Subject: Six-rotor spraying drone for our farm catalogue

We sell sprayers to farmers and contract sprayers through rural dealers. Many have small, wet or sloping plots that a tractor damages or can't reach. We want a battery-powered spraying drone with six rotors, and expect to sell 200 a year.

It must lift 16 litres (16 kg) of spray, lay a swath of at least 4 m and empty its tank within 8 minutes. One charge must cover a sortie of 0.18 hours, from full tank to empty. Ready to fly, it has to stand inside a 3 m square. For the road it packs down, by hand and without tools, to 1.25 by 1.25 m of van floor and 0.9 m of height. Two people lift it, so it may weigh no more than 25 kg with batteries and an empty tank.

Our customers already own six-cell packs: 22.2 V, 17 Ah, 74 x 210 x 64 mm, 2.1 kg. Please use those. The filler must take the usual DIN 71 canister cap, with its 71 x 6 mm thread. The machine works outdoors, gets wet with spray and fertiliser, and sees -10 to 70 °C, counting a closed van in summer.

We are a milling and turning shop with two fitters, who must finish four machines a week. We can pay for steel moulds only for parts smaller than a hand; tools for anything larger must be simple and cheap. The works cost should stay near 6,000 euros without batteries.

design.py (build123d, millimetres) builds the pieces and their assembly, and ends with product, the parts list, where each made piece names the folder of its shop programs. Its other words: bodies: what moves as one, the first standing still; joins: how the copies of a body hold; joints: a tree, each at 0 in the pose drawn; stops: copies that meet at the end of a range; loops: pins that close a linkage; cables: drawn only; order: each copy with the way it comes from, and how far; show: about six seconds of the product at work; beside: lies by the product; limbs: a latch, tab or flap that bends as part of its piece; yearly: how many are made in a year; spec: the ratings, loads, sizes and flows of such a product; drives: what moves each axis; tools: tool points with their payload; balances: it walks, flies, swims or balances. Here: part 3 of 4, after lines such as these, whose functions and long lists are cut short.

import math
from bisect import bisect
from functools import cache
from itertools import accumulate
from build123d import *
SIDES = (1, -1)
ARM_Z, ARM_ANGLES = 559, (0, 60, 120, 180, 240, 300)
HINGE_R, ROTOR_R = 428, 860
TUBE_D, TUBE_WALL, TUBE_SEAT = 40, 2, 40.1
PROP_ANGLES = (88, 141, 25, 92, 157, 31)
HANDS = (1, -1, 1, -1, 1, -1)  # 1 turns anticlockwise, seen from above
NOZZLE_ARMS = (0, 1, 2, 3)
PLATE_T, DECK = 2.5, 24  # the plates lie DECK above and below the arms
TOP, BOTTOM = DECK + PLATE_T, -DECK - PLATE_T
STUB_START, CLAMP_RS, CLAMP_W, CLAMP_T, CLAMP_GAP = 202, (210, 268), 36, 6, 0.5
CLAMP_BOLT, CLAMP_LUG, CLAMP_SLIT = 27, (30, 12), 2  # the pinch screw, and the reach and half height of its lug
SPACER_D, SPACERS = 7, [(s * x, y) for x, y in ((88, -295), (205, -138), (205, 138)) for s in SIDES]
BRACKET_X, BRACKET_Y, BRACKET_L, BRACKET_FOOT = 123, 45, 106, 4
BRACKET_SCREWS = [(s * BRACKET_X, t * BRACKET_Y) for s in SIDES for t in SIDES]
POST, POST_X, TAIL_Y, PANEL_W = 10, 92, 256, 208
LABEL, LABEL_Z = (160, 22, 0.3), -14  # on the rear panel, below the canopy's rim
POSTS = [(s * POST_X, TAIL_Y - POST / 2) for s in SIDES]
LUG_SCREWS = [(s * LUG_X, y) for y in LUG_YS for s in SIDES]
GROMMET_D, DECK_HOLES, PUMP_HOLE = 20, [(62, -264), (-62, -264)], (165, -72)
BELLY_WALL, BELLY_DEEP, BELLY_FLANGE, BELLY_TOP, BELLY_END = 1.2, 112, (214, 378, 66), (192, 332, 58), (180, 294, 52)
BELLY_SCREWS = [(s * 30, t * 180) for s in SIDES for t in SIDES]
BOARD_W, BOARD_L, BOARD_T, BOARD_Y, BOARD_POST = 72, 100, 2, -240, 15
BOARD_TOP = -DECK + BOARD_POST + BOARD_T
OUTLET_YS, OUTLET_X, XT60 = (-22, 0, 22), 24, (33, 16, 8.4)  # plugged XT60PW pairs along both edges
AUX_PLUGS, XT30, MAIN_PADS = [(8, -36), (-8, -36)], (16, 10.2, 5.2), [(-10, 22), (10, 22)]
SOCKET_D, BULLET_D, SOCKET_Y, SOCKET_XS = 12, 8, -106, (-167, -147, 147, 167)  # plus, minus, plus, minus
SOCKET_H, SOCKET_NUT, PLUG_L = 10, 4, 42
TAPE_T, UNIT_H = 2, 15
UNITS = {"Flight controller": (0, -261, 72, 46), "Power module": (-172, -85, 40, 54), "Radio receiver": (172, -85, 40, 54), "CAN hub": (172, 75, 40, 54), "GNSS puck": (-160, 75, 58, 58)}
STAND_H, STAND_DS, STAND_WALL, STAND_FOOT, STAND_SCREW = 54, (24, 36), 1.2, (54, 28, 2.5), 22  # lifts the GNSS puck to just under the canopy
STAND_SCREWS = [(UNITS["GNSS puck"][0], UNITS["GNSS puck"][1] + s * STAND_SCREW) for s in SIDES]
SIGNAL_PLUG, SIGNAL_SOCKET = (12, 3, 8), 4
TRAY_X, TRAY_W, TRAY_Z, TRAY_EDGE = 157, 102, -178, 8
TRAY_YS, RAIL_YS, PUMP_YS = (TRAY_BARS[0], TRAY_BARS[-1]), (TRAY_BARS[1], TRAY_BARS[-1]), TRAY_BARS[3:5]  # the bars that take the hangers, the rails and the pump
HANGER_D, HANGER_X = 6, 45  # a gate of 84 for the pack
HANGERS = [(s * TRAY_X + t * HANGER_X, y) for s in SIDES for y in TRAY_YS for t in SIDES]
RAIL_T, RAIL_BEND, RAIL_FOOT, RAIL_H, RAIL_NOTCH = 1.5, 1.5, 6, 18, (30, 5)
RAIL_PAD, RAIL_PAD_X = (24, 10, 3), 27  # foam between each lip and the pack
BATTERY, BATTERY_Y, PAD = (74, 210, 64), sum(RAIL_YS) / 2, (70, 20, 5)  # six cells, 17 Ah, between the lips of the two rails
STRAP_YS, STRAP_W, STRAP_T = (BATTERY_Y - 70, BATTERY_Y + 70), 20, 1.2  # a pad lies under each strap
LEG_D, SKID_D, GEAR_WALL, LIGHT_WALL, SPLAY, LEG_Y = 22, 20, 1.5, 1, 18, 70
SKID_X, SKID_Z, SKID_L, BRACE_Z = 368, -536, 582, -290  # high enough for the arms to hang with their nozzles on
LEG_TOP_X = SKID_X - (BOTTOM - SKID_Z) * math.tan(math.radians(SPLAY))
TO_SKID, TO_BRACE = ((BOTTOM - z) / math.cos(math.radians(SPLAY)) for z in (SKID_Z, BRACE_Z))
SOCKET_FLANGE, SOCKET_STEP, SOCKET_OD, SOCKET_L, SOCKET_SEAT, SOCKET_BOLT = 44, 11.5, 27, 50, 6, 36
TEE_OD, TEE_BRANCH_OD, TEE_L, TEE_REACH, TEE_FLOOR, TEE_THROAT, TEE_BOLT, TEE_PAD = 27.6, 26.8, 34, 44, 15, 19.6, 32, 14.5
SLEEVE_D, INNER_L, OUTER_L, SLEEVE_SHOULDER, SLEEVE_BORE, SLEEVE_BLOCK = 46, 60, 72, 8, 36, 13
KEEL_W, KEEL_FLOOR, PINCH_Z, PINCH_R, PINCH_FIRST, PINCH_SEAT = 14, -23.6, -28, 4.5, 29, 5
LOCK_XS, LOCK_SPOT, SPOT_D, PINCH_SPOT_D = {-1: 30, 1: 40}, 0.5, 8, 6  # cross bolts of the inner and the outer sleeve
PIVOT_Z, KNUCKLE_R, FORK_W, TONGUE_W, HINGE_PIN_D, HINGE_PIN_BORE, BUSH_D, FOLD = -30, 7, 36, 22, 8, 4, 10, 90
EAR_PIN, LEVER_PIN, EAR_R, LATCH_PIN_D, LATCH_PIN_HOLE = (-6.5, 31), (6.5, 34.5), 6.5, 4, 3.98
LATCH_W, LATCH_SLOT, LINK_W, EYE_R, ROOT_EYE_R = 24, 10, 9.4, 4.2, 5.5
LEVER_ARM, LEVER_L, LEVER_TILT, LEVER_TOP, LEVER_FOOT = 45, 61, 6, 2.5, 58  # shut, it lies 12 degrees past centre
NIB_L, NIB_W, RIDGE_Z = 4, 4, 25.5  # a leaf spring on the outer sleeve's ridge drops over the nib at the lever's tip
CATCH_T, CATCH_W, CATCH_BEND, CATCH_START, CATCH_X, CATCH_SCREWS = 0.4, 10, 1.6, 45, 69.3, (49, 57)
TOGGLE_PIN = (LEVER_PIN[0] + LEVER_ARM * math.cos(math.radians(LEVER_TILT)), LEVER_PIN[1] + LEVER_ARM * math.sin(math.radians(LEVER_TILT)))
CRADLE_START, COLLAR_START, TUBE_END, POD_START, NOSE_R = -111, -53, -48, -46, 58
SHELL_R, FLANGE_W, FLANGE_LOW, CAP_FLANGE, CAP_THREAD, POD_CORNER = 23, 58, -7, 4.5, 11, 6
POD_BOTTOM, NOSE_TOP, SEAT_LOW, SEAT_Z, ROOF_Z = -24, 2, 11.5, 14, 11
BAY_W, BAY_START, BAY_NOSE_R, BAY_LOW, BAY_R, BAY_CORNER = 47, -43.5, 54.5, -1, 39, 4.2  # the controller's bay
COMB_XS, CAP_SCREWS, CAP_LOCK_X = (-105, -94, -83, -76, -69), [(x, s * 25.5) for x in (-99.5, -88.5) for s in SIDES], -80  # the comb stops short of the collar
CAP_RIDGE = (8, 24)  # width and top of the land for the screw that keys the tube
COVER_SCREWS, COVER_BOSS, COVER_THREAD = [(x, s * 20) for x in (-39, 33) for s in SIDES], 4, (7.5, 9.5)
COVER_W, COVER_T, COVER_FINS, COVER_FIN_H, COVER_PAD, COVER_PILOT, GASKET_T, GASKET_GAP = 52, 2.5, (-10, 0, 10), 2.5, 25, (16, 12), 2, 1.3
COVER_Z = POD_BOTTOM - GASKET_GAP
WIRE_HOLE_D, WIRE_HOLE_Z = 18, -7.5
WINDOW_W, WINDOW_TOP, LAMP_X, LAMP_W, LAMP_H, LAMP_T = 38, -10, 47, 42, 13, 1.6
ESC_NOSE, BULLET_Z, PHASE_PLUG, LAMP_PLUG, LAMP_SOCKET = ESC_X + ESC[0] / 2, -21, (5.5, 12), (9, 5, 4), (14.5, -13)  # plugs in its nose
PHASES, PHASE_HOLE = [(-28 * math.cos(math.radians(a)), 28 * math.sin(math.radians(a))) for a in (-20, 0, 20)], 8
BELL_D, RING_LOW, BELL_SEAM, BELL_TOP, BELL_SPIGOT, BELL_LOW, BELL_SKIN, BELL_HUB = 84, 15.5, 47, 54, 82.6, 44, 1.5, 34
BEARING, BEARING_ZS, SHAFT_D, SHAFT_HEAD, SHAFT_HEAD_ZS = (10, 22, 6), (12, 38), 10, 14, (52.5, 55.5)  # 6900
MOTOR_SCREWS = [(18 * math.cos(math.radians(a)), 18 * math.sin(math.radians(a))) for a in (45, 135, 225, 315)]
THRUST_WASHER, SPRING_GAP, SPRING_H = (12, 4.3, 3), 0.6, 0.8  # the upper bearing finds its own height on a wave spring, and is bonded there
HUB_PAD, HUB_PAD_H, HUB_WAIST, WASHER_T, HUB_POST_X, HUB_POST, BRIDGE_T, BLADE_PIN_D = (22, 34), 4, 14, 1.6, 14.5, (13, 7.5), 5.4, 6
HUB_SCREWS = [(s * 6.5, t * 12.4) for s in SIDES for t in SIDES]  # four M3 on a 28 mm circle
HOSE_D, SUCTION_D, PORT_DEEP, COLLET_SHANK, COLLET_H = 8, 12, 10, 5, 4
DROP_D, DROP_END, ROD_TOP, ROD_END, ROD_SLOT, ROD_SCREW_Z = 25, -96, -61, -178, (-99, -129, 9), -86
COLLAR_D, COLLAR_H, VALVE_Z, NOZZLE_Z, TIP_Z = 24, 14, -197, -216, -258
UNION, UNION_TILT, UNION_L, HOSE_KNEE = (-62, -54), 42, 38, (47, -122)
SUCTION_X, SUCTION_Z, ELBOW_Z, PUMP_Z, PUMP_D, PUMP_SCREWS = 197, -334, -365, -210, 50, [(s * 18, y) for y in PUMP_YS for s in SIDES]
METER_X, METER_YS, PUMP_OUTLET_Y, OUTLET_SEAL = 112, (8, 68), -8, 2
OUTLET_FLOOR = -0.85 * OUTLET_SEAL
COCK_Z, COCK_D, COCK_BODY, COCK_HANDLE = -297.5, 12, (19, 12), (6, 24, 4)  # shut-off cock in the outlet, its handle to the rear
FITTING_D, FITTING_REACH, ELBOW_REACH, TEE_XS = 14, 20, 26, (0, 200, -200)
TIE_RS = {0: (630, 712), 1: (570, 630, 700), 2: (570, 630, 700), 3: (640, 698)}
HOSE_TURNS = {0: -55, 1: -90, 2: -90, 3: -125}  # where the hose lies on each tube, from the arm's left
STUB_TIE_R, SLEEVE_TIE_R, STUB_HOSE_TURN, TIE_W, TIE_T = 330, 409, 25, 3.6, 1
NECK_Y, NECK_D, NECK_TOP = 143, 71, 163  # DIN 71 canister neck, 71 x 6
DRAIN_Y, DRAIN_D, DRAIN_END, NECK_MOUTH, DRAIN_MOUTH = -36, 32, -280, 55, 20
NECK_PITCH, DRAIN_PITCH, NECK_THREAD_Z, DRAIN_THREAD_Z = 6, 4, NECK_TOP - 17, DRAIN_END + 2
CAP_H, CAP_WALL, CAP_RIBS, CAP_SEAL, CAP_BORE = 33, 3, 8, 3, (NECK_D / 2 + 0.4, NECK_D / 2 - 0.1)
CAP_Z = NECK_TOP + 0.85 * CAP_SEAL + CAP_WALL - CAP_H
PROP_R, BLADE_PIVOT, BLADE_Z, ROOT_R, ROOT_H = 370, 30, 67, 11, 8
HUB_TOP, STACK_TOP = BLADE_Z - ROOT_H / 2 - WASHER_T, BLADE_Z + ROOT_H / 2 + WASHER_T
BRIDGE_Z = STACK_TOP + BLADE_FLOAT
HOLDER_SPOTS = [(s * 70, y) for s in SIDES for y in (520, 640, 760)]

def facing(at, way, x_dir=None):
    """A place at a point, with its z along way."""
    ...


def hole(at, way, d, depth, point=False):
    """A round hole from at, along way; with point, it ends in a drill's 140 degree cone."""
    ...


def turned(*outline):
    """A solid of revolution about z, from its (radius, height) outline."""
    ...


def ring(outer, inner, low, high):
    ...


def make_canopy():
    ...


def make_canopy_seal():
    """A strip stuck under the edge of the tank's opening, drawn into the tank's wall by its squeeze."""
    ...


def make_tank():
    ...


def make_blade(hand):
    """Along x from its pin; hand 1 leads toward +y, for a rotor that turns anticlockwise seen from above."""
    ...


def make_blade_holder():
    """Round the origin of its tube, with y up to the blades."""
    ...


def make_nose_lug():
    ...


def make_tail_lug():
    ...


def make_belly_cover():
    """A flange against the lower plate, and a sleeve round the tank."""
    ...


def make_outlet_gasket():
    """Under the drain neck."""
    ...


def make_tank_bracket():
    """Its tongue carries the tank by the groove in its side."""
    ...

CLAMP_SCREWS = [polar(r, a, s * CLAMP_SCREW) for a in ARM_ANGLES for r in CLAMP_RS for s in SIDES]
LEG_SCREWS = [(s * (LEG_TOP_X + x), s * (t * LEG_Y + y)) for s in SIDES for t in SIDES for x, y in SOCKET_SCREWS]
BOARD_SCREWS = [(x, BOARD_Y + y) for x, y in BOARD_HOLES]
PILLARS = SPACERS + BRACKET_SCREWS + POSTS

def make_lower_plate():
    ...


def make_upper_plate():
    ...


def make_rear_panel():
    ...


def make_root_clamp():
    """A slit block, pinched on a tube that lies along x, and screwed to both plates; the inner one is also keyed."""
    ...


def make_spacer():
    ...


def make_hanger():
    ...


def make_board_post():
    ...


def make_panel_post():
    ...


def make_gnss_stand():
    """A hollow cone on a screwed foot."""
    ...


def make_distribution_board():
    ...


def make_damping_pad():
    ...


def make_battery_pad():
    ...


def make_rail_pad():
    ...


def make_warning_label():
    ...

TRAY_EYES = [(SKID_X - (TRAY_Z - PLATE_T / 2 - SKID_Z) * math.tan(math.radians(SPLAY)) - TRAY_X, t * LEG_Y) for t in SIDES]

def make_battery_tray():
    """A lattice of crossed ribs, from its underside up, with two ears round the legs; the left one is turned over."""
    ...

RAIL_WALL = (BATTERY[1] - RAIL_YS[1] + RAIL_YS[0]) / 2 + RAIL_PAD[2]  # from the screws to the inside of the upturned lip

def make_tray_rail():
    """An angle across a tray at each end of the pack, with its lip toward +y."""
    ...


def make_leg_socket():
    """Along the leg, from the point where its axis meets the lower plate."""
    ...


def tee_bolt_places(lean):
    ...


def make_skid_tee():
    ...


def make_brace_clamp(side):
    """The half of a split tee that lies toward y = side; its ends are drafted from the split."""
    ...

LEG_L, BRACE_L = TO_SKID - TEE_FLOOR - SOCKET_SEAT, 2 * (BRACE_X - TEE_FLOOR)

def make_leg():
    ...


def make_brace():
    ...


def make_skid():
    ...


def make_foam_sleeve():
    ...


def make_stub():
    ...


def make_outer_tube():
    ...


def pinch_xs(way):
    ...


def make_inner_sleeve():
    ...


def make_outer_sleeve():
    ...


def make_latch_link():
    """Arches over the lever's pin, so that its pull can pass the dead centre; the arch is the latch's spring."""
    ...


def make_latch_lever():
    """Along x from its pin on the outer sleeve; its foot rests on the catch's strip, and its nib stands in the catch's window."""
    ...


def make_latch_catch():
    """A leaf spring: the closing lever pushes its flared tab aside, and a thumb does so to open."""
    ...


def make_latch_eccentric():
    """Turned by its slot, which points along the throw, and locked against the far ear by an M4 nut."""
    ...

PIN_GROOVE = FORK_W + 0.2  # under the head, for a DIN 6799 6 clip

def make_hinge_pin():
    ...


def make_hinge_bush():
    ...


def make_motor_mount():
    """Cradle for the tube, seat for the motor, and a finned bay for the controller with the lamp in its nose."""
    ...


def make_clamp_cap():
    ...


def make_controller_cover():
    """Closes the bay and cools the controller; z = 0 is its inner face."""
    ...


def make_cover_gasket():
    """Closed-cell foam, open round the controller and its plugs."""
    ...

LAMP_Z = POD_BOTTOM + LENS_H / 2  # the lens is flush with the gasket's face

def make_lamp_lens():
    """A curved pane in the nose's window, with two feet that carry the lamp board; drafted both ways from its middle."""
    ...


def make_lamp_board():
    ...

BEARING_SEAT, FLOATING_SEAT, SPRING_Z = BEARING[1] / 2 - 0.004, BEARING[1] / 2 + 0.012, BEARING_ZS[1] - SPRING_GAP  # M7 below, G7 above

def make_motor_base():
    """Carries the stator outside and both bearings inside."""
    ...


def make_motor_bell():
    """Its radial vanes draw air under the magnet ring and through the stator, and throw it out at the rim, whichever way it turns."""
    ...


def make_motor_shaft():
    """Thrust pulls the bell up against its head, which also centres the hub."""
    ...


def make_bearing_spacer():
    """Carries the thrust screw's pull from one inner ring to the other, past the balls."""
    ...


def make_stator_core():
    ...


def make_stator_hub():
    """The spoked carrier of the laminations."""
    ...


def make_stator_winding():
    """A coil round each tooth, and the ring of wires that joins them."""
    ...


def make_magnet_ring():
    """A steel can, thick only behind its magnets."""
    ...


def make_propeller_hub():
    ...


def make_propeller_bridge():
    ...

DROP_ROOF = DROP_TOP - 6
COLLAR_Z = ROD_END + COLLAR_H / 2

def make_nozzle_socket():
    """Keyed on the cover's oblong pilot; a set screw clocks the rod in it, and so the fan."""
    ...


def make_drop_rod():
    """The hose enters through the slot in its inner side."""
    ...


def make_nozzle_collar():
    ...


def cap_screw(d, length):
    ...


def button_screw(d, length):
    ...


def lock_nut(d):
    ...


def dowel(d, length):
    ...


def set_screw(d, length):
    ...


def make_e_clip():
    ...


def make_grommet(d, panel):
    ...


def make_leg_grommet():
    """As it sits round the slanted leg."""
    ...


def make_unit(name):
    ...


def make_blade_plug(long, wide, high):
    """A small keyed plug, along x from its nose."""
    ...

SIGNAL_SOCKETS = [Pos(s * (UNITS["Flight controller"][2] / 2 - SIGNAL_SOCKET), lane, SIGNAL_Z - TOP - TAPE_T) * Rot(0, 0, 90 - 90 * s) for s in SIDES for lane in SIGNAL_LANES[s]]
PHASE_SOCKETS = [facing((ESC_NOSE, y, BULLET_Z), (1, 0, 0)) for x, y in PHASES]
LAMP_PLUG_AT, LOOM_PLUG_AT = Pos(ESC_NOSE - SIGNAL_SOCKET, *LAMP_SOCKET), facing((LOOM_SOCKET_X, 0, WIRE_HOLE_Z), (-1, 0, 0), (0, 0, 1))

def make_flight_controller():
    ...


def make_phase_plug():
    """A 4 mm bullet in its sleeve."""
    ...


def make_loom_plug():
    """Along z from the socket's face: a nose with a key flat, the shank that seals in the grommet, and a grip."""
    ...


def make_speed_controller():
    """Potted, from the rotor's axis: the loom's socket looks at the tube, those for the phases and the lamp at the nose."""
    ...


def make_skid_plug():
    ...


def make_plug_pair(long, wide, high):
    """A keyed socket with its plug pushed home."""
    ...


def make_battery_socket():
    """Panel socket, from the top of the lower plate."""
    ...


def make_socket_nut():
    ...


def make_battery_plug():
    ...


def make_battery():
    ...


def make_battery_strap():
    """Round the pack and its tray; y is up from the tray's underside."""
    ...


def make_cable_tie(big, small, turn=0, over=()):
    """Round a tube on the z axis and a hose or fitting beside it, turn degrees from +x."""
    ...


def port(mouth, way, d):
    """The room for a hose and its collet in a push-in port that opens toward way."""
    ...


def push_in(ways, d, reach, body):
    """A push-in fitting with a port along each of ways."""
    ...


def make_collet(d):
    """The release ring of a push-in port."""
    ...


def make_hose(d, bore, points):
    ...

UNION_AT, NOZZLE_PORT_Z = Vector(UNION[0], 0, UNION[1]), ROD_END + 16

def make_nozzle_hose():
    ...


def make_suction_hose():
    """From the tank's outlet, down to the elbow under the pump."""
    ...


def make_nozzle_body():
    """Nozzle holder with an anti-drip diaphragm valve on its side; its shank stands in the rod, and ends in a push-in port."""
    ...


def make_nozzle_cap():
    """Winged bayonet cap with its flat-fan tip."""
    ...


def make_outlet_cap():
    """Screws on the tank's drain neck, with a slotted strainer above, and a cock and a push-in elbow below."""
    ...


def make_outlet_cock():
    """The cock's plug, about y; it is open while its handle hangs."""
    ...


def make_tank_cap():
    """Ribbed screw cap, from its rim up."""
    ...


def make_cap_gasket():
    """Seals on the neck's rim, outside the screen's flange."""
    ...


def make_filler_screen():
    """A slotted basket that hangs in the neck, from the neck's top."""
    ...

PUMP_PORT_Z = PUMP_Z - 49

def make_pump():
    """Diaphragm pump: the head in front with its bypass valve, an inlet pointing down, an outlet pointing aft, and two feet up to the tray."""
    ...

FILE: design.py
def make_flowmeter():
    """Turbine meter along y, with a push-in port at each end."""
    long = METER_YS[1] - METER_YS[0]
    with BuildPart() as meter:
        add(facing((0, 0, 0), (0, 1, 0)) * turned((0, 0), (FITTING_D / 2, 0), (FITTING_D / 2, long), (0, long)))
        add(hole((0, long / 2, 9), (0, 0, -1), 28, 24))
        add([hole((0, 0, 0), (0, 1, 0), 6, long), port((0, 0, 0), (0, -1, 0), HOSE_D), port((0, long, 0), (0, 1, 0), HOSE_D)], mode=Mode.SUBTRACT)
    return meter.part


# ---------------------------------------------------------------- where every copy stands
UPWARD, DOWNWARD = (0, 0, 1), (0, 0, -1)
CENTRE = Pos(0, 0, ARM_Z)
ARMS = [CENTRE * Rot(0, 0, a) for a in ARM_ANGLES]
HINGES = [arm * Pos(HINGE_R, 0, 0) for arm in ARMS]
ROOT_CLAMPS = [arm * Pos(r, 0, 0) for arm in ARMS for r in CLAMP_RS]
DRIVES = [arm * Pos(ROTOR_R, 0, 0) for arm in ARMS]
ROTORS = [drive * Rot(0, 0, parked - a) for drive, parked, a in zip(DRIVES, PROP_ANGLES, ARM_ANGLES)]
DROPS = [DRIVES[k] for k in NOZZLE_ARMS]
HALVES = [CENTRE, CENTRE * Rot(0, 0, 180)]
LEGS = [half * Pos(LEG_TOP_X, t * LEG_Y, BOTTOM) * Rot(0, -SPLAY, 0) for half in HALVES for t in SIDES]
ALONG_X, ALONG_SKID = Rot(0, 90, 0), facing((0, 0, -TO_SKID), (0, 1, 0), (0, 0, 1))
SKIDS = [leg * Pos(0, -LEG_Y, 0) * ALONG_SKID for leg in LEGS[::2]]
SKID_TEES, BRACE_TEES = [leg * ALONG_SKID for leg in LEGS], [leg * Pos(0, 0, -TO_BRACE) * Rot(0, 0, 180) for leg in LEGS]
TRAYS = [CENTRE * Pos(s * TRAY_X, 0, TRAY_Z - PLATE_T) for s in SIDES]
RAILS = [tray * place for tray in TRAYS for place in (Pos(0, RAIL_YS[0], PLATE_T) * Rot(0, 0, 180), Pos(0, RAIL_YS[1], -RAIL_T))]
BLADES = [Rot(0, 0, turn) * Pos(BLADE_PIVOT, 0, BLADE_Z) for turn in (0, 180)]
UNION_PLACE = Pos(UNION_AT) * Rot(0, UNION_TILT, 0)
TEE_Y = LEG_Y + (SKID_D + FITTING_D) / 2
HOSE_TEES = [CENTRE * Pos(x, TEE_Y, BRACE_Z) * Rot(-90 * (x == 0), 0, 0) for x in TEE_XS]
TEE_WAYS, ELBOW_WAYS = [(1, 0, 0), (-1, 0, 0), UPWARD], [(-1, 0, 0), UPWARD]
DRAIN, ELBOW = Vector(0, DRAIN_Y, SUCTION_Z), Vector(SUCTION_X, DRAIN_Y, ELBOW_Z)
ACROSS_ARM = facing((0, 0, 0), (1, 0, 0), (0, 1, 0))  # z along the arm, x to its left
UNIT_ZS = {name: TOP + STAND_H * (name == "GNSS puck") for name in UNITS}


def each(frames, *places):
    return [frame * place for frame in frames for place in places or [Location()]]


def spots(points, z, way=UPWARD):
    return [facing((x, y, z), way) for x, y in points]


def centre(*places):
    return each([CENTRE], *places)


def tee_bolts(side):
    """Heads (side 1) or nuts (-1) of the landing gear's cross bolts."""
    through = lambda lean: [facing((x, side * TEE_PAD, z), (0, side, 0)) for x, z in tee_bolt_places(lean)]
    return each(LEGS, facing((0, side * SOCKET_OD / 2, -SOCKET_BOLT), (0, side, 0))) + each(BRACE_TEES, *through(SPLAY)) + each(SKID_TEES, *through(0))


def sleeve_bolts(side):
    """Heads (side 1) or nuts (-1) of the bolts that keep the tubes from turning in their sleeves."""
    return each(HINGES, *[facing((way * x, side * (SLEEVE_D / 2 - LOCK_SPOT), 0), (0, side, 0)) for way, x in LOCK_XS.items()])


PLACES = {
    "Lower plate": centre(Pos(0, 0, BOTTOM)),
    "Upper plate": centre(Pos(0, 0, DECK)),
    "Root clamp": ROOT_CLAMPS,
    "Clamp bolt": each(ROOT_CLAMPS, Pos(0, CLAMP_BOLT, CLAMP_LUG[1])),
    "Key screw": each(ROOT_CLAMPS[::2], facing((0, 0, -DECK), DOWNWARD)),
    "Lower clamp screw": centre(*spots(CLAMP_SCREWS, BOTTOM, DOWNWARD)),
    "Upper clamp screw": centre(*spots(CLAMP_SCREWS, TOP)),
    "Spacer": centre(*spots(SPACERS + BRACKET_SCREWS, -DECK)),
    "Panel post": centre(*spots(POSTS, -DECK)),
    "Lower plate screw": centre(*spots(PILLARS, BOTTOM, DOWNWARD)),
    "Post screw": centre(*spots(BOARD_SCREWS, BOTTOM, DOWNWARD)),
    "Upper plate screw": centre(*spots(SPACERS + POSTS, TOP)),
    "Rear panel": centre(facing((0, TAIL_Y, 0), (0, 1, 0), (1, 0, 0))),
    "Panel screw": centre(*[facing((x, TAIL_Y + PLATE_T, 0), (0, 1, 0)) for x, y in POSTS]),
    "Warning label": centre(facing((0, TAIL_Y + PLATE_T, LABEL_Z), (0, 1, 0), (1, 0, 0))),
    "Plate grommet": centre(*spots([PUMP_HOLE], BOTTOM), *spots(DECK_HOLES, DECK)),
    "Canopy": centre(),
    "Nose lug": centre(),
    "Tail lug": centre(),
    "Canopy seal": centre(),
    "Lug insert": centre(*spots(LUG_SCREWS, TOP, DOWNWARD)),
    "Lug screw": centre(*spots(LUG_SCREWS, DECK, DOWNWARD)),
    "Belly cover": centre(Pos(0, 0, BOTTOM)),
    "Belly screw": centre(*spots(BELLY_SCREWS, BOTTOM - BELLY_WALL, DOWNWARD)),
    "Belly nut": centre(*spots(BELLY_SCREWS, -DECK)),
    "Tank": centre(),
    "Tank bracket": HALVES,
    "Bracket screw": centre(*spots(BRACKET_SCREWS, TOP + BRACKET_FOOT)),
    "Filler screen": centre(Pos(0, NECK_Y, NECK_TOP)),
    "Cap gasket": centre(Pos(0, NECK_Y, CAP_Z + CAP_H - CAP_WALL - CAP_SEAL)),
    "Tank cap": centre(Pos(0, NECK_Y, CAP_Z)),
    "Board post": centre(*spots(BOARD_SCREWS, -DECK)),
    "Distribution board": centre(Pos(0, BOARD_Y, BOARD_TOP - BOARD_T)),
    "Board screw": centre(*spots(BOARD_SCREWS, BOARD_TOP)),
    "Motor plug": centre(*[Pos(s * OUTLET_X, BOARD_Y + y, BOARD_TOP) * Rot(0, 0, 90 - 90 * s) for s in SIDES for y in OUTLET_YS]),
    "Auxiliary plug": centre(*[Pos(x, BOARD_Y + y - XT30[2] / 2, BOARD_TOP) * facing((0, 0, 0), (0, 1, 0), UPWARD) for x, y in AUX_PLUGS]),
    "Battery socket": centre(*[Pos(x, SOCKET_Y, -DECK) for x in SOCKET_XS]),
    "Socket nut": centre(*spots([(x, SOCKET_Y) for x in SOCKET_XS], BOTTOM, DOWNWARD)),
    "Battery plug": centre(*[Pos(x, SOCKET_Y, -DECK) for x in SOCKET_XS]),
    "GNSS stand": centre(Pos(*UNITS["GNSS puck"][:2], TOP)),
    "Stand screw": centre(*spots(STAND_SCREWS, TOP + STAND_FOOT[2])),
    "Stand nut": centre(*spots(STAND_SCREWS, DECK, DOWNWARD)),
    "Damping pad": centre(*[Pos(*UNITS[name][:2], z) for name, z in UNIT_ZS.items()]),
    **{name: centre(Pos(*UNITS[name][:2], z + TAPE_T)) for name, z in UNIT_ZS.items()},
    "Signal plug": each(centre(Pos(*UNITS["Flight controller"][:2], TOP + TAPE_T)), *SIGNAL_SOCKETS),
    "Hanger": centre(*spots(HANGERS, TRAY_Z)),
    "Hanger screw": centre(*spots(HANGERS, -DECK), *spots([(x, y) for x, y in HANGERS if y < 0], TRAY_Z - PLATE_T, DOWNWARD)),
    "Battery tray": [TRAYS[0], TRAYS[1] * Pos(0, 0, PLATE_T) * Rot(0, 180, 0)],
    "Leg grommet": each(HALVES, *[Pos(TRAY_X + x, y, TRAY_Z - PLATE_T) for x, y in TRAY_EYES]),
    "Tray rail": RAILS,
    "Rail pad": each(RAILS, *[Pos(s * RAIL_PAD_X, RAIL_WALL, RAIL_H - RAIL_PAD[1] / 2) * Rot(90, 0, 0) for s in SIDES]),
    "Tray screw": each(TRAYS, *spots([(s * HANGER_X, RAIL_YS[0]) for s in SIDES], PLATE_T + RAIL_T), *spots([(s * HANGER_X, RAIL_YS[1]) for s in SIDES], -RAIL_T, DOWNWARD)),
    "Tray nut": each(TRAYS, *spots([(s * HANGER_X, RAIL_YS[0]) for s in SIDES], 0, DOWNWARD)),
    "Battery pad": each(TRAYS, *[Pos(0, y, PLATE_T) for y in STRAP_YS]),
    "Battery": each(TRAYS, Pos(0, BATTERY_Y, PLATE_T + PAD[2])),
    "Battery strap": each(TRAYS, *[Pos(0, y, 0) * Rot(90, 0, 0) for y in STRAP_YS]),
    "Leg socket": LEGS,
    "Leg socket screw": centre(*spots(LEG_SCREWS, -DECK)),
    "Leg": each(LEGS, Pos(0, 0, TEE_FLOOR - TO_SKID)),
    "Right brace clamp": BRACE_TEES,
    "Left brace clamp": BRACE_TEES,
    "Skid tee": SKID_TEES,
    "Brace": centre(*[Pos(-BRACE_L / 2, t * LEG_Y, BRACE_Z) * ALONG_X for t in SIDES]),
    "Skid": each(SKIDS, Pos(0, 0, -SKID_L / 2)),
    "Foam sleeve": each(SKIDS, *[facing((0, 0, s * (SKID_L / 2 + 2)), (0, 0, -s)) for s in SIDES]),
    "Skid plug": each(SKIDS, *[facing((0, 0, s * SKID_L / 2), (0, 0, s)) for s in SIDES]),
    "Gear bolt": tee_bolts(1),
    "Gear nut": tee_bolts(-1),
    "Stub": each(ARMS, Pos(STUB_START, 0, 0) * ALONG_X),
    "Inner sleeve": HINGES,
    "Outer sleeve": HINGES,
    "Outer tube": each(HINGES, Pos(SLEEVE_SHOULDER, 0, 0) * ALONG_X),
    "Hinge bush": each(HINGES, facing((0, 0, PIVOT_Z), (0, 1, 0))),
    "Hinge pin": each(HINGES, facing((0, FORK_W / 2, PIVOT_Z), (0, 1, 0))),
    "Hinge clip": each(HINGES, facing((0, FORK_W / 2 - PIN_GROOVE - 0.05, PIVOT_Z), (0, -1, 0), UPWARD)),
    "Latch link": HINGES,

    "Latch lever": each(HINGES, Pos(LEVER_PIN[0], 0, LEVER_PIN[1]) * Rot(0, -LEVER_TILT, 0)),
    "Latch pin": each(HINGES, *[facing((x, -LATCH_W / 2, z), (0, 1, 0)) for x, z in (LEVER_PIN, TOGGLE_PIN)]),
    "Latch eccentric": each(HINGES, facing((EAR_PIN[0], -LATCH_SLOT / 2, EAR_PIN[1]), (0, 1, 0), DOWNWARD)),
    "Eccentric nut": each(HINGES, facing((EAR_PIN[0], -LATCH_W / 2, EAR_PIN[1]), (0, -1, 0), (1, 0, 0))),
    "Latch catch": HINGES,
    "Catch screw": each(HINGES, *[Pos(x, 0, RIDGE_Z + CATCH_T) for x in CATCH_SCREWS]),
    "Pinch screw": each(HINGES, *[facing((x, PINCH_SEAT, PINCH_Z), (0, 1, 0)) for way in (-1, 1) for x in pinch_xs(way)]),
    "Sleeve bolt": sleeve_bolts(1),
    "Sleeve nut": sleeve_bolts(-1),
    "Tube screw": each(DRIVES, Pos(CAP_LOCK_X, 0, CAP_RIDGE[1])),
    "Motor mount": DRIVES,
    "Clamp cap": DRIVES,
    "Cap screw": each(DRIVES, *spots(CAP_SCREWS, CAP_FLANGE)),
    "Mount grommet": each(DRIVES, facing((TUBE_END, 0, WIRE_HOLE_Z), (1, 0, 0))),
    "Phase grommet": each(DRIVES, *spots(PHASES, ROOF_Z)),
    "Speed controller": DRIVES,
    "Loom plug": each(DRIVES, LOOM_PLUG_AT),
    "Phase plug": each(DRIVES, *PHASE_SOCKETS),
    "Lamp plug": each(DRIVES, LAMP_PLUG_AT),
    "Cover gasket": each(DRIVES, Pos(0, 0, COVER_Z)),
    "Controller cover": each(DRIVES, Pos(0, 0, COVER_Z)),
    "Cover screw": each(DRIVES, *spots(COVER_SCREWS, COVER_Z - COVER_T, DOWNWARD)),
    "Lamp lens": each(DRIVES, Pos(0, 0, LAMP_Z)),
    "Lamp board": each(DRIVES, facing((LAMP_X - LAMP_T, 0, LAMP_Z), (1, 0, 0), (0, 1, 0))),
    "Motor base": DRIVES,
    "Motor screw, thread lock": each(DRIVES, *spots(MOTOR_SCREWS, ROOF_Z, DOWNWARD)),
    "Stator core": DRIVES,
    "Stator hub": DRIVES,
    "Stator winding": DRIVES,
    "Bearing outer ring": each(DRIVES, *[Pos(0, 0, z) for z in BEARING_ZS]),
    "Bearing inner ring": each(ROTORS, *[Pos(0, 0, z) for z in BEARING_ZS]),
    "Bearing spacer": each(ROTORS, Pos(0, 0, BEARING_ZS[0] + BEARING[2])),
    "Bearing spring": each(DRIVES, Pos(0, 0, SPRING_Z + (SPRING_GAP - SPRING_H) / 2)),
    "Motor shaft": ROTORS,
    "Thrust washer": each(ROTORS, Pos(0, 0, BEARING_ZS[0] - THRUST_WASHER[2])),
    "Thrust screw, thread lock": each(ROTORS, facing((0, 0, BEARING_ZS[0] - THRUST_WASHER[2]), DOWNWARD)),
    "Motor bell": ROTORS,
    "Magnet ring": ROTORS,
    "Propeller hub": ROTORS,
    "Hub screw, thread lock": each(ROTORS, *spots(HUB_SCREWS, BELL_TOP + HUB_PAD_H)),
    "Blade pin": each(ROTORS, *[Pos(s * BLADE_PIVOT, 0, BELL_TOP) for s in SIDES]),
    "Friction washer": each(ROTORS, *[Pos(s * BLADE_PIVOT, 0, z) for z in (HUB_TOP, STACK_TOP - WASHER_T) for s in SIDES]),
    "Wave washer": each(ROTORS, *[Pos(s * BLADE_PIVOT, 0, STACK_TOP) for s in SIDES]),
    "Anticlockwise blade": each(ROTORS[0::2], *BLADES),
    "Clockwise blade": each(ROTORS[1::2], *BLADES),
    "Propeller bridge": ROTORS,
    "Bridge screw, thread lock": each(ROTORS, *[Pos(s * HUB_POST_X, 0, BRIDGE_Z + BRIDGE_T) for s in SIDES]),
    "Blade holder": [Pos(x, y, 0) for x, y in HOLDER_SPOTS],
    "Nozzle socket": DROPS,
    "Socket screw": each(DROPS, facing((0, 0, DROP_ROOF), DOWNWARD)),
    "Drop rod": each(DROPS, Pos(0, 0, ROD_END)),
    "Rod screw": each(DROPS, facing((-DROP_D / 2, 0, ROD_SCREW_Z), (-1, 0, 0))),
    "Nozzle collar": each(DROPS, Pos(0, 0, COLLAR_Z)),
    "Collar screw": each(DROPS, facing((0, -COLLAR_D / 2, COLLAR_Z), (0, -1, 0))),
    "Nozzle body": DROPS,
    "Nozzle cap": DROPS,
    "Nozzle hose": DROPS,
    "Hose union": each(DROPS, UNION_PLACE),
    "Hose tee": HOSE_TEES,
    "Release collet": each(DROPS, *[UNION_PLACE * facing((s * UNION_L / 2, 0, 0), (s, 0, 0)) for s in SIDES]) + each(HOSE_TEES, *[facing(Vector(way) * FITTING_REACH, way) for way in TEE_WAYS])
    + each(DROPS, Pos(0, 0, NOZZLE_PORT_Z)) + centre(*[facing((METER_X, y, PUMP_Z), (0, s, 0)) for y, s in ((PUMP_OUTLET_Y, 1), (METER_YS[0], -1), (METER_YS[1], 1))]),
    "Outlet cap": centre(Pos(0, DRAIN_Y, 0)),
    "Outlet cock": centre(Pos(0, DRAIN_Y, COCK_Z)),
    "Outlet gasket": centre(Pos(0, DRAIN_Y, DRAIN_END + OUTLET_FLOOR)),
    "Suction hose": centre(Pos(DRAIN)),
    "Suction elbow": centre(Pos(ELBOW)),
    "Riser hose": centre(Pos(ELBOW)),
    "Suction collet": centre(facing(DRAIN + Vector(ELBOW_REACH, 0, 0), (1, 0, 0)), *[facing(ELBOW + Vector(way) * ELBOW_REACH, way) for way in ELBOW_WAYS], facing((SUCTION_X, DRAIN_Y, PUMP_PORT_Z), DOWNWARD)),
    "Pump": centre(Pos(TRAY_X, 0, 0)),
    "Pump screw": each(TRAYS[:1], *spots(PUMP_SCREWS, PLATE_T)),
    "Delivery hose": centre(Pos(METER_X, 0, PUMP_Z)),
    "Flowmeter": centre(Pos(METER_X, METER_YS[0], PUMP_Z)),
    "Brace tie": centre(*[Pos(x + 15, LEG_Y, BRACE_Z) * ACROSS_ARM for x in TEE_XS]),
    "Arm tie": [ARMS[k] * Pos(r, 0, 0) * ACROSS_ARM * Rot(0, 0, HOSE_TURNS[k]) for k in NOZZLE_ARMS for r in TIE_RS[k]]
    + [ARMS[k] * Pos(STUB_TIE_R, 0, 0) * Rot(0, 0, ARM_ANGLES[k]) * ACROSS_ARM * Rot(0, 0, STUB_HOSE_TURN) for k in (0, 3)],
    "Sleeve tie": [ARMS[k] * Pos(SLEEVE_TIE_R, 0, 0) * Rot(0, 0, ARM_ANGLES[k]) * ACROSS_ARM for k in (0, 3)],
}


def copies(name, piece):
    return [place * piece for place in PLACES[name]]


if __name__ == "__main__":
    assembly = Compound(children=[
        *copies("Lower plate", make_lower_plate()),  # Lower plate
        *copies("Upper plate", make_upper_plate()),  # Upper plate
        *copies("Root clamp", make_root_clamp()),  # Root clamp
        *copies("Clamp bolt", cap_screw(3, 20)),  # Clamp bolt
        *copies("Key screw", cap_screw(3, 6)),  # Key screw
        *copies("Lower clamp screw", button_screw(3, 8)),  # Lower clamp screw
        *copies("Upper clamp screw", button_screw(3, 8)),  # Upper clamp screw
        *copies("Spacer", make_spacer()),  # Spacer
        *copies("Panel post", make_panel_post()),  # Panel post
        *copies("Lower plate screw", button_screw(3, 8)),  # Lower plate screw
        *copies("Post screw", button_screw(3, 10)),  # Post screw
        *copies("Upper plate screw", button_screw(3, 8)),  # Upper plate screw
        *copies("Rear panel", make_rear_panel()),  # Rear panel
        *copies("Panel screw", button_screw(3, 8)),  # Panel screw
        *copies("Warning label", make_warning_label()),  # Warning label
        *copies("Plate grommet", make_grommet(GROMMET_D, PLATE_T)),  # Plate grommet
        *copies("Canopy", make_canopy()),  # Canopy
        *copies("Nose lug", make_nose_lug()),  # Nose lug
        *copies("Tail lug", make_tail_lug()),  # Tail lug
        *copies("Canopy seal", make_canopy_seal()),  # Canopy seal
        *copies("Lug insert", ring(4, 3, -6, 0)),  # Lug insert
        *copies("Lug screw", button_screw(3, 8)),  # Lug screw
        *copies("Belly cover", make_belly_cover()),  # Belly cover
        *copies("Belly screw", button_screw(3, 10)),  # Belly screw
        *copies("Belly nut", lock_nut(3)),  # Belly nut
        *copies("Tank", make_tank()),  # Tank
        *copies("Tank bracket", make_tank_bracket()),  # Tank bracket
        *copies("Bracket screw", cap_screw(3, 12)),  # Bracket screw
        *copies("Filler screen", make_filler_screen()),  # Filler screen
        *copies("Cap gasket", make_cap_gasket()),  # Cap gasket
        *copies("Tank cap", make_tank_cap()),  # Tank cap
        *copies("Board post", make_board_post()),  # Board post
        *copies("Distribution board", make_distribution_board()),  # Distribution board
        *copies("Board screw", button_screw(3, 8)),  # Board screw
        *copies("Motor plug", make_plug_pair(*XT60)),  # Motor plug
        *copies("Auxiliary plug", make_plug_pair(*XT30)),  # Auxiliary plug
        *copies("Battery socket", make_battery_socket()),  # Battery socket
        *copies("Socket nut", make_socket_nut()),  # Socket nut
        *copies("Battery plug", make_battery_plug()),  # Battery plug
        *copies("GNSS stand", make_gnss_stand()),  # GNSS stand
        *copies("Stand screw", button_screw(3, 10)),  # Stand screw
        *copies("Stand nut", lock_nut(3)),  # Stand nut
        *copies("Damping pad", make_damping_pad()),  # Damping pad
        *copies("Flight controller", make_flight_controller()),  # Flight controller
        *copies("Power module", make_unit("Power module")),  # Power module
        *copies("Radio receiver", make_unit("Radio receiver")),  # Radio receiver
        *copies("CAN hub", make_unit("CAN hub")),  # CAN hub
        *copies("GNSS puck", make_unit("GNSS puck")),  # GNSS puck
        *copies("Signal plug", make_blade_plug(*SIGNAL_PLUG)),  # Signal plug
        *copies("Hanger", make_hanger()),  # Hanger
        *copies("Hanger screw", button_screw(3, 8)),  # Hanger screw
        *copies("Battery tray", make_battery_tray()),  # Battery tray
        *copies("Leg grommet", make_leg_grommet()),  # Leg grommet
        *copies("Tray rail", make_tray_rail()),  # Tray rail
        *copies("Rail pad", make_rail_pad()),  # Rail pad
        *copies("Tray screw", button_screw(3, 10)),  # Tray screw
        *copies("Tray nut", lock_nut(3)),  # Tray nut
        *copies("Battery pad", make_battery_pad()),  # Battery pad
        *copies("Battery", make_battery()),  # Battery
        *copies("Battery strap", make_battery_strap()),  # Battery strap
        *copies("Leg socket", make_leg_socket()),  # Leg socket
        *copies("Leg socket screw", cap_screw(4, 10)),  # Leg socket screw
        *copies("Leg", make_leg()),  # Leg
        *copies("Right brace clamp", make_brace_clamp(-1)),  # Right brace clamp
        *copies("Left brace clamp", make_brace_clamp(1)),  # Left brace clamp
        *copies("Skid tee", make_skid_tee()),  # Skid tee
        *copies("Brace", make_brace()),  # Brace
        *copies("Skid", make_skid()),  # Skid
        *copies("Foam sleeve", make_foam_sleeve()),  # Foam sleeve
        *copies("Skid plug", make_skid_plug()),  # Skid plug
        *copies("Gear bolt", cap_screw(3, 35)),  # Gear bolt
        *copies("Gear nut", lock_nut(3)),  # Gear nut
        *copies("Stub", make_stub()),  # Stub
        *copies("Inner sleeve", make_inner_sleeve()),  # Inner sleeve
        *copies("Outer sleeve", make_outer_sleeve()),  # Outer sleeve
        *copies("Outer tube", make_outer_tube()),  # Outer tube
        *copies("Hinge bush", make_hinge_bush()),  # Hinge bush
        *copies("Hinge pin", make_hinge_pin()),  # Hinge pin
        *copies("Hinge clip", make_e_clip()),  # Hinge clip
        *copies("Latch link", make_latch_link()),  # Latch link
        *copies("Latch lever", make_latch_lever()),  # Latch lever
        *copies("Latch pin", dowel(LATCH_PIN_D, LATCH_W)),  # Latch pin
        *copies("Latch eccentric", make_latch_eccentric()),  # Latch eccentric
        *copies("Eccentric nut", lock_nut(4)),  # Eccentric nut
        *copies("Latch catch", make_latch_catch()),  # Latch catch
        *copies("Catch screw", button_screw(3, 5)),  # Catch screw
        *copies("Pinch screw", cap_screw(3, 12)),  # Pinch screw
        *copies("Sleeve bolt", cap_screw(3, 50)),  # Sleeve bolt
        *copies("Sleeve nut", lock_nut(3)),  # Sleeve nut
        *copies("Tube screw", button_screw(4, 6)),  # Tube screw
        *copies("Motor mount", make_motor_mount()),  # Motor mount
        *copies("Clamp cap", make_clamp_cap()),  # Clamp cap
        *copies("Cap screw", cap_screw(3, 12)),  # Cap screw
        *copies("Mount grommet", make_grommet(WIRE_HOLE_D, BAY_START - TUBE_END)),  # Mount grommet
        *copies("Phase grommet", make_grommet(PHASE_HOLE, SEAT_Z - ROOF_Z)),  # Phase grommet
        *copies("Speed controller", make_speed_controller()),  # Speed controller
        *copies("Loom plug", make_loom_plug()),  # Loom plug
        *copies("Phase plug", make_phase_plug()),  # Phase plug
        *copies("Lamp plug", make_blade_plug(*LAMP_PLUG)),  # Lamp plug
        *copies("Cover gasket", make_cover_gasket()),  # Cover gasket
        *copies("Controller cover", make_controller_cover()),  # Controller cover
        *copies("Cover screw", button_screw(3, 10)),  # Cover screw
        *copies("Lamp lens", make_lamp_lens()),  # Lamp lens
        *copies("Lamp board", make_lamp_board()),  # Lamp board
        *copies("Motor base", make_motor_base()),  # Motor base
        *copies("Motor screw, thread lock", cap_screw(4, 10)),  # Motor screw, thread lock
        *copies("Stator core", make_stator_core()),  # Stator core
        *copies("Stator hub", make_stator_hub()),  # Stator hub
        *copies("Stator winding", make_stator_winding()),  # Stator winding
        *copies("Bearing outer ring", ring(BEARING[1], 14.4, 0, BEARING[2])),  # Bearing outer ring
        *copies("Bearing inner ring", ring(13.8, BEARING[0], 0, BEARING[2])),  # Bearing inner ring
        *copies("Bearing spacer", make_bearing_spacer()),  # Bearing spacer
        *copies("Bearing spring", ring(BEARING[1] - 0.4, 17, 0, SPRING_H)),  # Bearing spring
        *copies("Motor shaft", make_motor_shaft()),  # Motor shaft
        *copies("Thrust washer", ring(*THRUST_WASHER[:2], 0, THRUST_WASHER[2])),  # Thrust washer
        *copies("Thrust screw, thread lock", cap_screw(4, 12)),  # Thrust screw, thread lock
        *copies("Motor bell", make_motor_bell()),  # Motor bell
        *copies("Magnet ring", make_magnet_ring()),  # Magnet ring
        *copies("Propeller hub", make_propeller_hub()),  # Propeller hub
        *copies("Hub screw, thread lock", cap_screw(3, 10)),  # Hub screw, thread lock
        *copies("Blade pin", dowel(BLADE_PIN_D, 22)),  # Blade pin
        *copies("Friction washer", ring(18, 6.4, 0, WASHER_T)),  # Friction washer
        *copies("Wave washer", ring(12, 6.4, 0, 0.5)),  # Wave washer
        *copies("Anticlockwise blade", make_blade(1)),  # Anticlockwise blade
        *copies("Clockwise blade", make_blade(-1)),  # Clockwise blade
        *copies("Propeller bridge", make_propeller_bridge()),  # Propeller bridge
        *copies("Bridge screw, thread lock", cap_screw(4, 12)),  # Bridge screw, thread lock
        *copies("Blade holder", make_blade_holder()),  # Blade holder
        *copies("Nozzle socket", make_nozzle_socket()),  # Nozzle socket
        *copies("Socket screw", cap_screw(5, 10)),  # Socket screw
        *copies("Drop rod", make_drop_rod()),  # Drop rod
        *copies("Rod screw", set_screw(3, 4)),  # Rod screw
        *copies("Nozzle collar", make_nozzle_collar()),  # Nozzle collar
        *copies("Collar screw", button_screw(3, 6)),  # Collar screw
        *copies("Nozzle body", make_nozzle_body()),  # Nozzle body
        *copies("Nozzle cap", make_nozzle_cap()),  # Nozzle cap
        *copies("Nozzle hose", make_nozzle_hose()),  # Nozzle hose
        *copies("Hose union", push_in(TEE_WAYS[:2], HOSE_D, UNION_L / 2, FITTING_D)),  # Hose union
        *copies("Hose tee", push_in(TEE_WAYS, HOSE_D, FITTING_REACH, FITTING_D)),  # Hose tee
        *copies("Release collet", make_collet(HOSE_D)),  # Release collet
        *copies("Outlet cap", make_outlet_cap()),  # Outlet cap
        *copies("Outlet cock", make_outlet_cock()),  # Outlet cock
        *copies("Outlet gasket", make_outlet_gasket()),  # Outlet gasket
        *copies("Suction hose", make_suction_hose()),  # Suction hose
        *copies("Suction elbow", push_in(ELBOW_WAYS, SUCTION_D, ELBOW_REACH, 20)),  # Suction elbow
        *copies("Riser hose", make_hose(SUCTION_D, 8, [(0, 0, ELBOW_REACH - PORT_DEEP), (0, 0, PUMP_PORT_Z + PORT_DEEP - ELBOW_Z)])),  # Riser hose
        *copies("Suction collet", make_collet(SUCTION_D)),  # Suction collet
        *copies("Pump", make_pump()),  # Pump
        *copies("Pump screw", button_screw(3, 8)),  # Pump screw
        *copies("Delivery hose", make_hose(HOSE_D, 6, [(0, PUMP_OUTLET_Y - PORT_DEEP, 0), (0, METER_YS[0] + PORT_DEEP, 0)])),  # Delivery hose
        *copies("Flowmeter", make_flowmeter()),  # Flowmeter
        *copies("Brace tie", make_cable_tie(SKID_D, FITTING_D)),  # Brace tie
        *copies("Arm tie", make_cable_tie(TUBE_D, HOSE_D)),  # Arm tie
        *copies("Sleeve tie", make_cable_tie(SLEEVE_D, HOSE_D, STUB_HOSE_TURN, [(s * KEEL_W / 2, KEEL_FLOOR + 0.9) for s in SIDES])),  # Sleeve tie
    ])


# ---------------------------------------------------------------- the product
def every(name, *numbers):
    return [f"{name}-{n}" for n in numbers or range(1, len(PLACES[name]) + 1)]


def of(name, k, *picks, among=6):
    """The copies of a piece that belong to arm k; picks count from 0 within the arm."""
    each_arm = len(PLACES[name]) // among
    return [f"{name}-{k * each_arm + i + 1}" for i in picks or range(each_arm)]


def at(frame, *point):
    return list((frame * Pos(*point)).position)


def way(frame, *direction):
    return [round(v, 6) for v in (frame * Pos(*direction)).position - frame.position]


def blades(k):
    return of("Anticlockwise blade" if HANDS[k] > 0 else "Clockwise blade", k // 2, among=3)


def stowed(k, turns=0):
    """The hub across its arm, and both blades folded in along it."""
    across = (HANDS[k] * (90 - PROP_ANGLES[k] + ARM_ANGLES[k])) % 360
    return {f"rotor {k + 1}": HANDS[k] * (360 * turns + across), f"blade {k + 1}a": 90, f"blade {k + 1}b": -90}


def arm_ties(k):
    first = sum(len(TIE_RS[j]) for j in range(k))
    return every("Arm tie", *range(first + 1, first + len(TIE_RS[k]) + 1))


def made(name, material, finish, **more):
    return {name: {"folder": name.lower().replace(" ", "_"), "material": material, "finish": finish, **more}}


def bought(name, what, finish=None, material=None, grams=None, **more):
    given = {"bought": what, "finish": finish, "material": material, "grams": grams, **more}
    return {name: {key: value for key, value in given.items() if value is not None}}


def thread(male, d, pitch, start, end):
    return {"male": male, "d": d, "pitch": pitch, "from": list(start), "to": list(end)}


ALUMINIUM, HARD_ALUMINIUM = "aluminium 6061-T6", "aluminium 7075-T6"
ANODISED, SILVER, BRIGHT, STAINLESS = "#1b1b1d anodised aluminium", "#a9abb3 anodised aluminium", "aluminium", "stainless steel"
CARBON, WEAVE = "phenolic laminate", "#232425 plastic"
BLACK, YELLOW, BLUE, HOSE = "black plastic", "#e9df3a plastic", "#1d4fc4 plastic", "#e4e7ea plastic"
MOTOR = "frameless outrunner motor 7615, 100 rpm/V, 24 slots, 28 N42SH magnets, class H, IP67"  # stator and rotor are sold as one kit
CAP = "DIN 71 canister cap with vent valve and gasket"
OUTLET = "tank outlet cap with 50 mesh strainer, shut-off cock and swivelling 12 mm push-in elbow"
SCREWS = {  # screws in tapped aluminium or steel go in with thread-locker; those so named take the strong grade
    "ISO7380 M3x8": ["Lower plate screw", "Upper plate screw", "Lower clamp screw", "Upper clamp screw", "Panel screw", "Lug screw", "Board screw", "Hanger screw", "Pump screw"],
    "ISO7380 M3x10": ["Belly screw", "Tray screw", "Post screw", "Cover screw", "Stand screw"], "ISO7380 M3x6": ["Collar screw"], "ISO7380 M3x5": ["Catch screw"], "ISO7380 M4x6": ["Tube screw"],
    "ISO4762 M3x12": ["Bracket screw", "Pinch screw", "Cap screw"], "ISO4762 M3x20": ["Clamp bolt"], "ISO4762 M3x10": ["Hub screw, thread lock"], "ISO4762 M3x35": ["Gear bolt"], "ISO4762 M3x6": ["Key screw"],
    "ISO4762 M4x10": ["Leg socket screw", "Motor screw, thread lock"], "ISO4762 M4x12": ["Bridge screw, thread lock", "Thrust screw, thread lock"], "ISO4026 M3x4": ["Rod screw"],
    "ISO4762 M3x50": ["Sleeve bolt"], "ISO4762 M5x10": ["Socket screw"], "ISO10511 M3": ["Belly nut", "Gear nut", "Sleeve nut", "Tray nut", "Stand nut"],
    "ISO10511 M4": ["Eccentric nut"], "DIN137 M6": ["Wave washer"], "DIN6799 6": ["Hinge clip"],
}
PIECES = {name: about for part in [
    *[made(name, CARBON, WEAVE) for name in ("Lower plate", "Upper plate", "Rear panel", "Battery tray", "Stub", "Outer tube", "Leg", "Brace", "Skid", "Drop rod")],
    *[made(name, ALUMINIUM, ANODISED) for name in ("Root clamp", "Spacer", "Panel post", "Leg socket", "Motor mount", "Controller cover", "Motor base", "Motor bell", "Nozzle socket", "Nozzle collar")],
    *[made(name, ALUMINIUM, SILVER) for name in ("Inner sleeve", "Outer sleeve", "Hanger")], made("Bearing spacer", ALUMINIUM, BRIGHT),
    *[made(name, HARD_ALUMINIUM, finish) for name, finish in (("Latch link", SILVER), ("Latch lever", SILVER), ("Propeller hub", ANODISED), ("Propeller bridge", ANODISED))],
    *[made(name, "aluminium 6063-T6", ANODISED) for name in ("Tank bracket", "Clamp cap")],
    made("Tray rail", "aluminium 5052-H32", BRIGHT),
    *[made(name, "stainless steel 420", STAINLESS) for name in ("Latch eccentric", "Hinge pin")],  # bar sold quenched and tempered to 600 MPa
    made("Latch catch", "stainless spring steel 301", STAINLESS), made("Hinge bush", "acetal (POM)", "white plastic"), made("Motor shaft", "stainless steel 420", STAINLESS),
    made("Canopy", "ASA", YELLOW), made("Belly cover", "ASA", YELLOW), *[made(name, "PA12", "white plastic") for name in ("Nose lug", "Tail lug", "GNSS stand")],
    made("Tank", "HDPE", "#e2e3df plastic"),
    made("Outlet gasket", "rubber EPDM", "black rubber"),
    *[made(name, "foam", "#2a2a2b foam") for name in ("Foam sleeve", "Damping pad", "Battery pad", "Rail pad", "Cover gasket", "Blade holder")],  # closed-cell
    *[made(name, "PA6-GF30", BLACK) for name in ("Right brace clamp", "Left brace clamp", "Skid tee")],
    made("Lamp lens", "PC", "#e8e8e6 plastic"), made("Board post", "acetal (POM)", BLACK),
    made("Distribution board", "FR4", "green"), made("Lamp board", "FR4", "white"),
    *[bought(name, size, STAINLESS) for size, names in SCREWS.items() for name in names],
    bought("Lug insert", "INSERT M3x6"), bought("Friction washer", "DIN 9021 M6 wide nylon washer", BLACK, "PA6", 0.4),
    bought("Latch pin", "ISO 8734 dowel pin 4 x 24, hardened stainless", STAINLESS, "stainless steel 420", 2.3),
    bought("Blade pin", "ISO 8734 dowel pin 6 x 22, hardened stainless", STAINLESS, "stainless steel 420", 4.7),
    bought("Tank cap", CAP, "#1262c4 plastic", "PP", 42), bought("Cap gasket", CAP, "black rubber", "rubber EPDM", 4),
    bought("Bearing outer ring", "BEARING 6900"), bought("Bearing inner ring", "BEARING 6900"),  # 6900-2RS, sealed on both sides
    bought("Thrust washer", "thick washer 4.3 x 12 x 3, hardened stainless", STAINLESS, "stainless steel 420", 2.3),
    bought("Bearing spring", "wave spring washer for a 22 mm bearing, 0.2 thick, 1.5 high when free, 40 N", STAINLESS, "stainless spring steel 301", 0.2, flexible=True),
    bought("Stator core", MOTOR, "#55585c steel", "electrical steel M270-35A", 141), bought("Stator hub", MOTOR, BRIGHT, ALUMINIUM, 14),
    bought("Stator winding", MOTOR, "copper", "copper", 93), bought("Magnet ring", MOTOR, "black paint", "mild steel S235", 121),  # the coils are 45% copper
    bought("Speed controller", "potted field-oriented speed controller, 12S 100 A, sensorless, with current limit and telemetry, and 5 V lamp output", "#30343a plastic", None, 60),
    bought("Loom plug", "keyed waterproof plug, 2 + 3 poles, 60 A", BLACK, None, 12), bought("Phase plug", "4 mm bullet plug with sleeve, 70 A", BLACK, None, 1.2),
    bought("Lamp plug", "keyed plug, 2 poles, 2 A", "white plastic", None, 0.2), bought("Signal plug", "keyed signal plug, 3 A", BLACK, None, 0.4),
    bought("Anticlockwise blade", "29 x 11 inch folding propeller blade, anticlockwise, carbon-filled nylon", "#202221 plastic", "PA6-GF30", 60),
    bought("Clockwise blade", "29 x 11 inch folding propeller blade, clockwise, carbon-filled nylon", "#202221 plastic", "PA6-GF30", 60),
    bought("Battery", "lithium-polymer battery 6S 22.2 V 17 Ah with protection board and thermistor", "#26282b plastic", None, 2100),
    bought("Battery strap", "hook-and-loop strap 20 mm", "black fabric", "fabric", 6, flexible=True),
    # the plus pairs are red and the minus pairs black, of opposite gender, so that a pack can't be reversed
    bought("Battery socket", "anti-spark 8 mm bullet socket with M12 x 1 panel thread, 300 A", "#b3231c plastic", None, 13, threads=[thread(True, SOCKET_D, 1, (0, 0, -12), (0, 0, 0))]),
    bought("Socket nut", "panel nut M12 x 1", BLACK, "PA6", 0.4, threads=[thread(False, SOCKET_D, 1, (0, 0, 0), (0, 0, SOCKET_NUT))]), bought("Battery plug", "8 mm bullet plug, 300 A", "#b3231c plastic", None, 13),
    bought("Motor plug", "XT60PW socket with plug, 60 A", "#e2b412 plastic", None, 8), bought("Auxiliary plug", "XT30 socket with plug, 30 A", "#e2b412 plastic", None, 2),
    bought("Flight controller", "agricultural flight controller 5 V 3 W, with gyros and barometer", "#2b2d31 plastic", None, 85),
    bought("Power module", "power module 60 V to 5 V 3 A, with voltage sensing", BLACK, None, 40), bought("Radio receiver", "2.4 GHz radio and data link receiver 5 V", BLACK, None, 20),
    bought("CAN hub", "CAN hub 5 V", BLACK, None, 30), bought("GNSS puck", "GNSS receiver and compass 5 V", "white plastic", None, 45),
    bought("Plate grommet", "rubber grommet for a 20 mm hole", "black rubber", "rubber EPDM", 1.2), bought("Mount grommet", "rubber grommet for an 18 mm hole", "black rubber", "rubber EPDM", 1),
    bought("Phase grommet", "rubber grommet for an 8 mm hole", "black rubber", "rubber EPDM", 0.3), bought("Leg grommet", "rubber grommet for a 28 mm hole, 21 mm bore", "black rubber", "rubber EPDM", 1.7),
    bought("Canopy seal", "self-adhesive closed-cell EPDM foam strip 8 x 6, 1200 long", "black foam", "foam", 8),
    bought("Skid plug", "rubber end plug for 20 mm tube", "black rubber", "rubber EPDM", 2),
    bought("Warning label", "laminated self-adhesive label 160 x 22, printed: FIRE RISK. Take both packs out of the parked van and keep them cool.", YELLOW, None, 1.4),
    bought("Pump", "brushless diaphragm pump 48 V 60 W with driver, 5 L/min, with a bypass valve that opens at 0.4 MPa", BLACK, None, 400,
           threads=[thread(False, 3, 0.5, (x, y, TRAY_Z - PLATE_T), (x, y, TRAY_Z - PLATE_T - 8)) for x, y in PUMP_SCREWS]),
    bought("Flowmeter", "turbine flowmeter 5 V, 0.3 to 6 L/min, with 8 mm push-in ports", BLACK, "acetal (POM)", 30),
    bought("Outlet cap", OUTLET, BLACK, "PP", 25), bought("Outlet cock", OUTLET, BLACK, "PP", 2.5),
    bought("Filler screen", "filler basket strainer for a DIN 71 neck, 30 mesh", "white plastic", "PP", 9),
    bought("Nozzle body", "nozzle body with 8 mm push-in port, anti-drip diaphragm valve and brass M3 insert", BLACK, "acetal (POM)", 36, threads=[thread(False, 3, 0.5, (0, -8.9, COLLAR_Z), (0, -5, COLLAR_Z))]),
    bought("Nozzle cap", "bayonet nozzle cap with 110-015 flat-fan tip and 100 mesh tip strainer", "#1fa678 plastic", "acetal (POM)", 10),
    bought("Nozzle hose", "polyurethane hose 8 x 6", HOSE, "TPU", 4), bought("Suction hose", "polyurethane hose 12 x 8, 170 long", HOSE, "TPU", 12), bought("Riser hose", "polyurethane hose 12 x 8, 100 long", HOSE, "TPU", 7),
    bought("Delivery hose", "polyurethane hose 8 x 6, 36 long", HOSE, "TPU", 1),
    bought("Hose union", "push-in union 8 mm", BLACK, "acetal (POM)", 6), bought("Hose tee", "push-in tee 8 mm", BLACK, "acetal (POM)", 9), bought("Suction elbow", "push-in elbow 12 mm", BLACK, "acetal (POM)", 16),
    bought("Release collet", "push-in release collet 8 mm", BLUE, "acetal (POM)", 0.6), bought("Suction collet", "push-in release collet 12 mm", BLUE, "acetal (POM)", 0.8),
    *[bought(name, f"cable tie 3.6 x {long}", BLACK, "PA6", 0.7, flexible=True) for name, long in (("Brace tie", 150), ("Arm tie", 200), ("Sleeve tie", 250))],
] for name, about in part.items()}

ON_ARM = ["Outer sleeve", "Hinge bush", "Outer tube", "Motor mount", "Clamp cap", "Cap screw", "Tube screw", "Mount grommet", "Phase grommet", "Speed controller", "Cover gasket", "Controller cover", "Cover screw",
          "Lamp lens", "Lamp board", "Motor base", "Motor screw, thread lock", "Stator core", "Stator hub", "Stator winding", "Bearing outer ring", "Bearing spring",
          "Loom plug", "Phase plug", "Lamp plug", "Latch catch", "Catch screw"]
ON_DROP = ["Nozzle socket", "Socket screw", "Drop rod", "Rod screw", "Nozzle collar", "Collar screw", "Nozzle body", "Nozzle cap", "Nozzle hose", "Hose union"]
ON_ROTOR = ["Motor bell", "Magnet ring", "Motor shaft", "Bearing inner ring", "Bearing spacer", "Thrust washer", "Thrust screw, thread lock", "Propeller hub", "Hub screw, thread lock", "Blade pin",
            "Friction washer", "Wave washer", "Propeller bridge", "Bridge screw, thread lock"]
BODIES, LOOPS, STOPS, MOTORS, LIMBS = {"frame": every("Lower plate"), "cap": ["Tank cap-1", "Cap gasket-1"], "cock": every("Outlet cock")}, [], [], [], []
JOINTS = [{"name": "cap", "type": "screw", "on": "frame", "moves": "cap", "at": at(CENTRE, 0, NECK_Y, NECK_TOP), "axis": list(UPWARD), "pitch": NECK_PITCH, "range": [0, 1080],
           "comes_out": True, "holds_by": ["Cap gasket-1", "Tank-1"]},
          {"name": "cock", "type": "hinge", "on": "frame", "moves": "cock", "at": at(CENTRE, 0, DRAIN_Y, COCK_Z), "axis": [0, 1, 0], "range": [0, 90], "holds_by": ["Outlet cock-1", "Outlet cap-1"]}]

JOINS = [
    *[[lug, "Canopy-1", "glue"] for lug in ("Nose lug-1", "Tail lug-1", "Canopy seal-1")],
    *[[insert, "Nose lug-1" if i < 2 else "Tail lug-1", "press"] for i, insert in enumerate(every("Lug insert"))],  # melted in
    *[[grommet, "Upper plate-1" if i else "Lower plate-1", "press"] for i, grommet in enumerate(every("Plate grommet"))],  # every grommet is buttoned in by its lips
    *[[plug, "Distribution board-1", "solder"] for plug in every("Motor plug") + every("Auxiliary plug")],
    *[[plug, socket, "press"] for socket, plug in zip(every("Battery socket"), every("Battery plug"))],  # sprung contacts, pulled by hand
    *[pair for pad, name in zip(every("Damping pad"), UNITS) for pair in ([pad, "Upper plate-1" if UNIT_ZS[name] == TOP else "GNSS stand-1", "glue"], [f"{name}-1", pad, "glue"])],
    *[[plug, "Flight controller-1", "press"] for plug in every("Signal plug")],  # sprung contacts, pulled by hand
    *[[grommet, f"Battery tray-{i // 2 + 1}", "press"] for i, grommet in enumerate(every("Leg grommet"))],
    *[[pad, f"Battery tray-{i // 2 + 1}", "glue"] for i, pad in enumerate(every("Battery pad"))],
    *[[pad, f"Tray rail-{i // 2 + 1}", "glue"] for i, pad in enumerate(every("Rail pad"))],
    *[[strap, f"{name}-{i // 2 + 1}", "tie"] for i, strap in enumerate(every("Battery strap")) for name in ("Battery", "Battery tray")],  # closed by hook and loop
    *[[f"{name}-{i + 1}", f"Skid-{i // 2 + 1}", "press"] for i in range(4) for name in ("Foam sleeve", "Skid plug")],
    ["Filler screen-1", "Tank-1", "rests"],
    ["Warning label-1", "Rear panel-1", "glue"],
    # every push-in port grips its hose by a toothed collet, which is captive in the port, and seals with an O-ring
    ["Suction hose-1", "Outlet cap-1", "press"], ["Suction hose-1", "Suction elbow-1", "press"], ["Riser hose-1", "Suction elbow-1", "press"], ["Riser hose-1", "Pump-1", "press"],
    ["Delivery hose-1", "Pump-1", "press"], ["Delivery hose-1", "Flowmeter-1", "press"],
    *[[collet, fitting, "press"] for collet, fitting in zip(every("Suction collet"), ["Outlet cap-1", "Suction elbow-1", "Suction elbow-1", "Pump-1"])],
    *[[tie, held, "tie"] for tie, tee in zip(every("Brace tie"), every("Hose tee")) for held in (tee, "Brace-1")],
    *[[f"Release collet-{9 + i}", f"Hose tee-{i // 3 + 1}", "press"] for i in range(9)],
    *[[collet, fitting, "press"] for collet, fitting in zip(every("Release collet")[17:], every("Nozzle body") + ["Pump-1", "Flowmeter-1", "Flowmeter-1"])],
    *[pair for i, k in enumerate((0, 3)) for pair in ([every("Arm tie")[i - 2], f"Stub-{k + 1}", "tie"], [f"Sleeve tie-{i + 1}", f"Inner sleeve-{k + 1}", "tie"])],
]
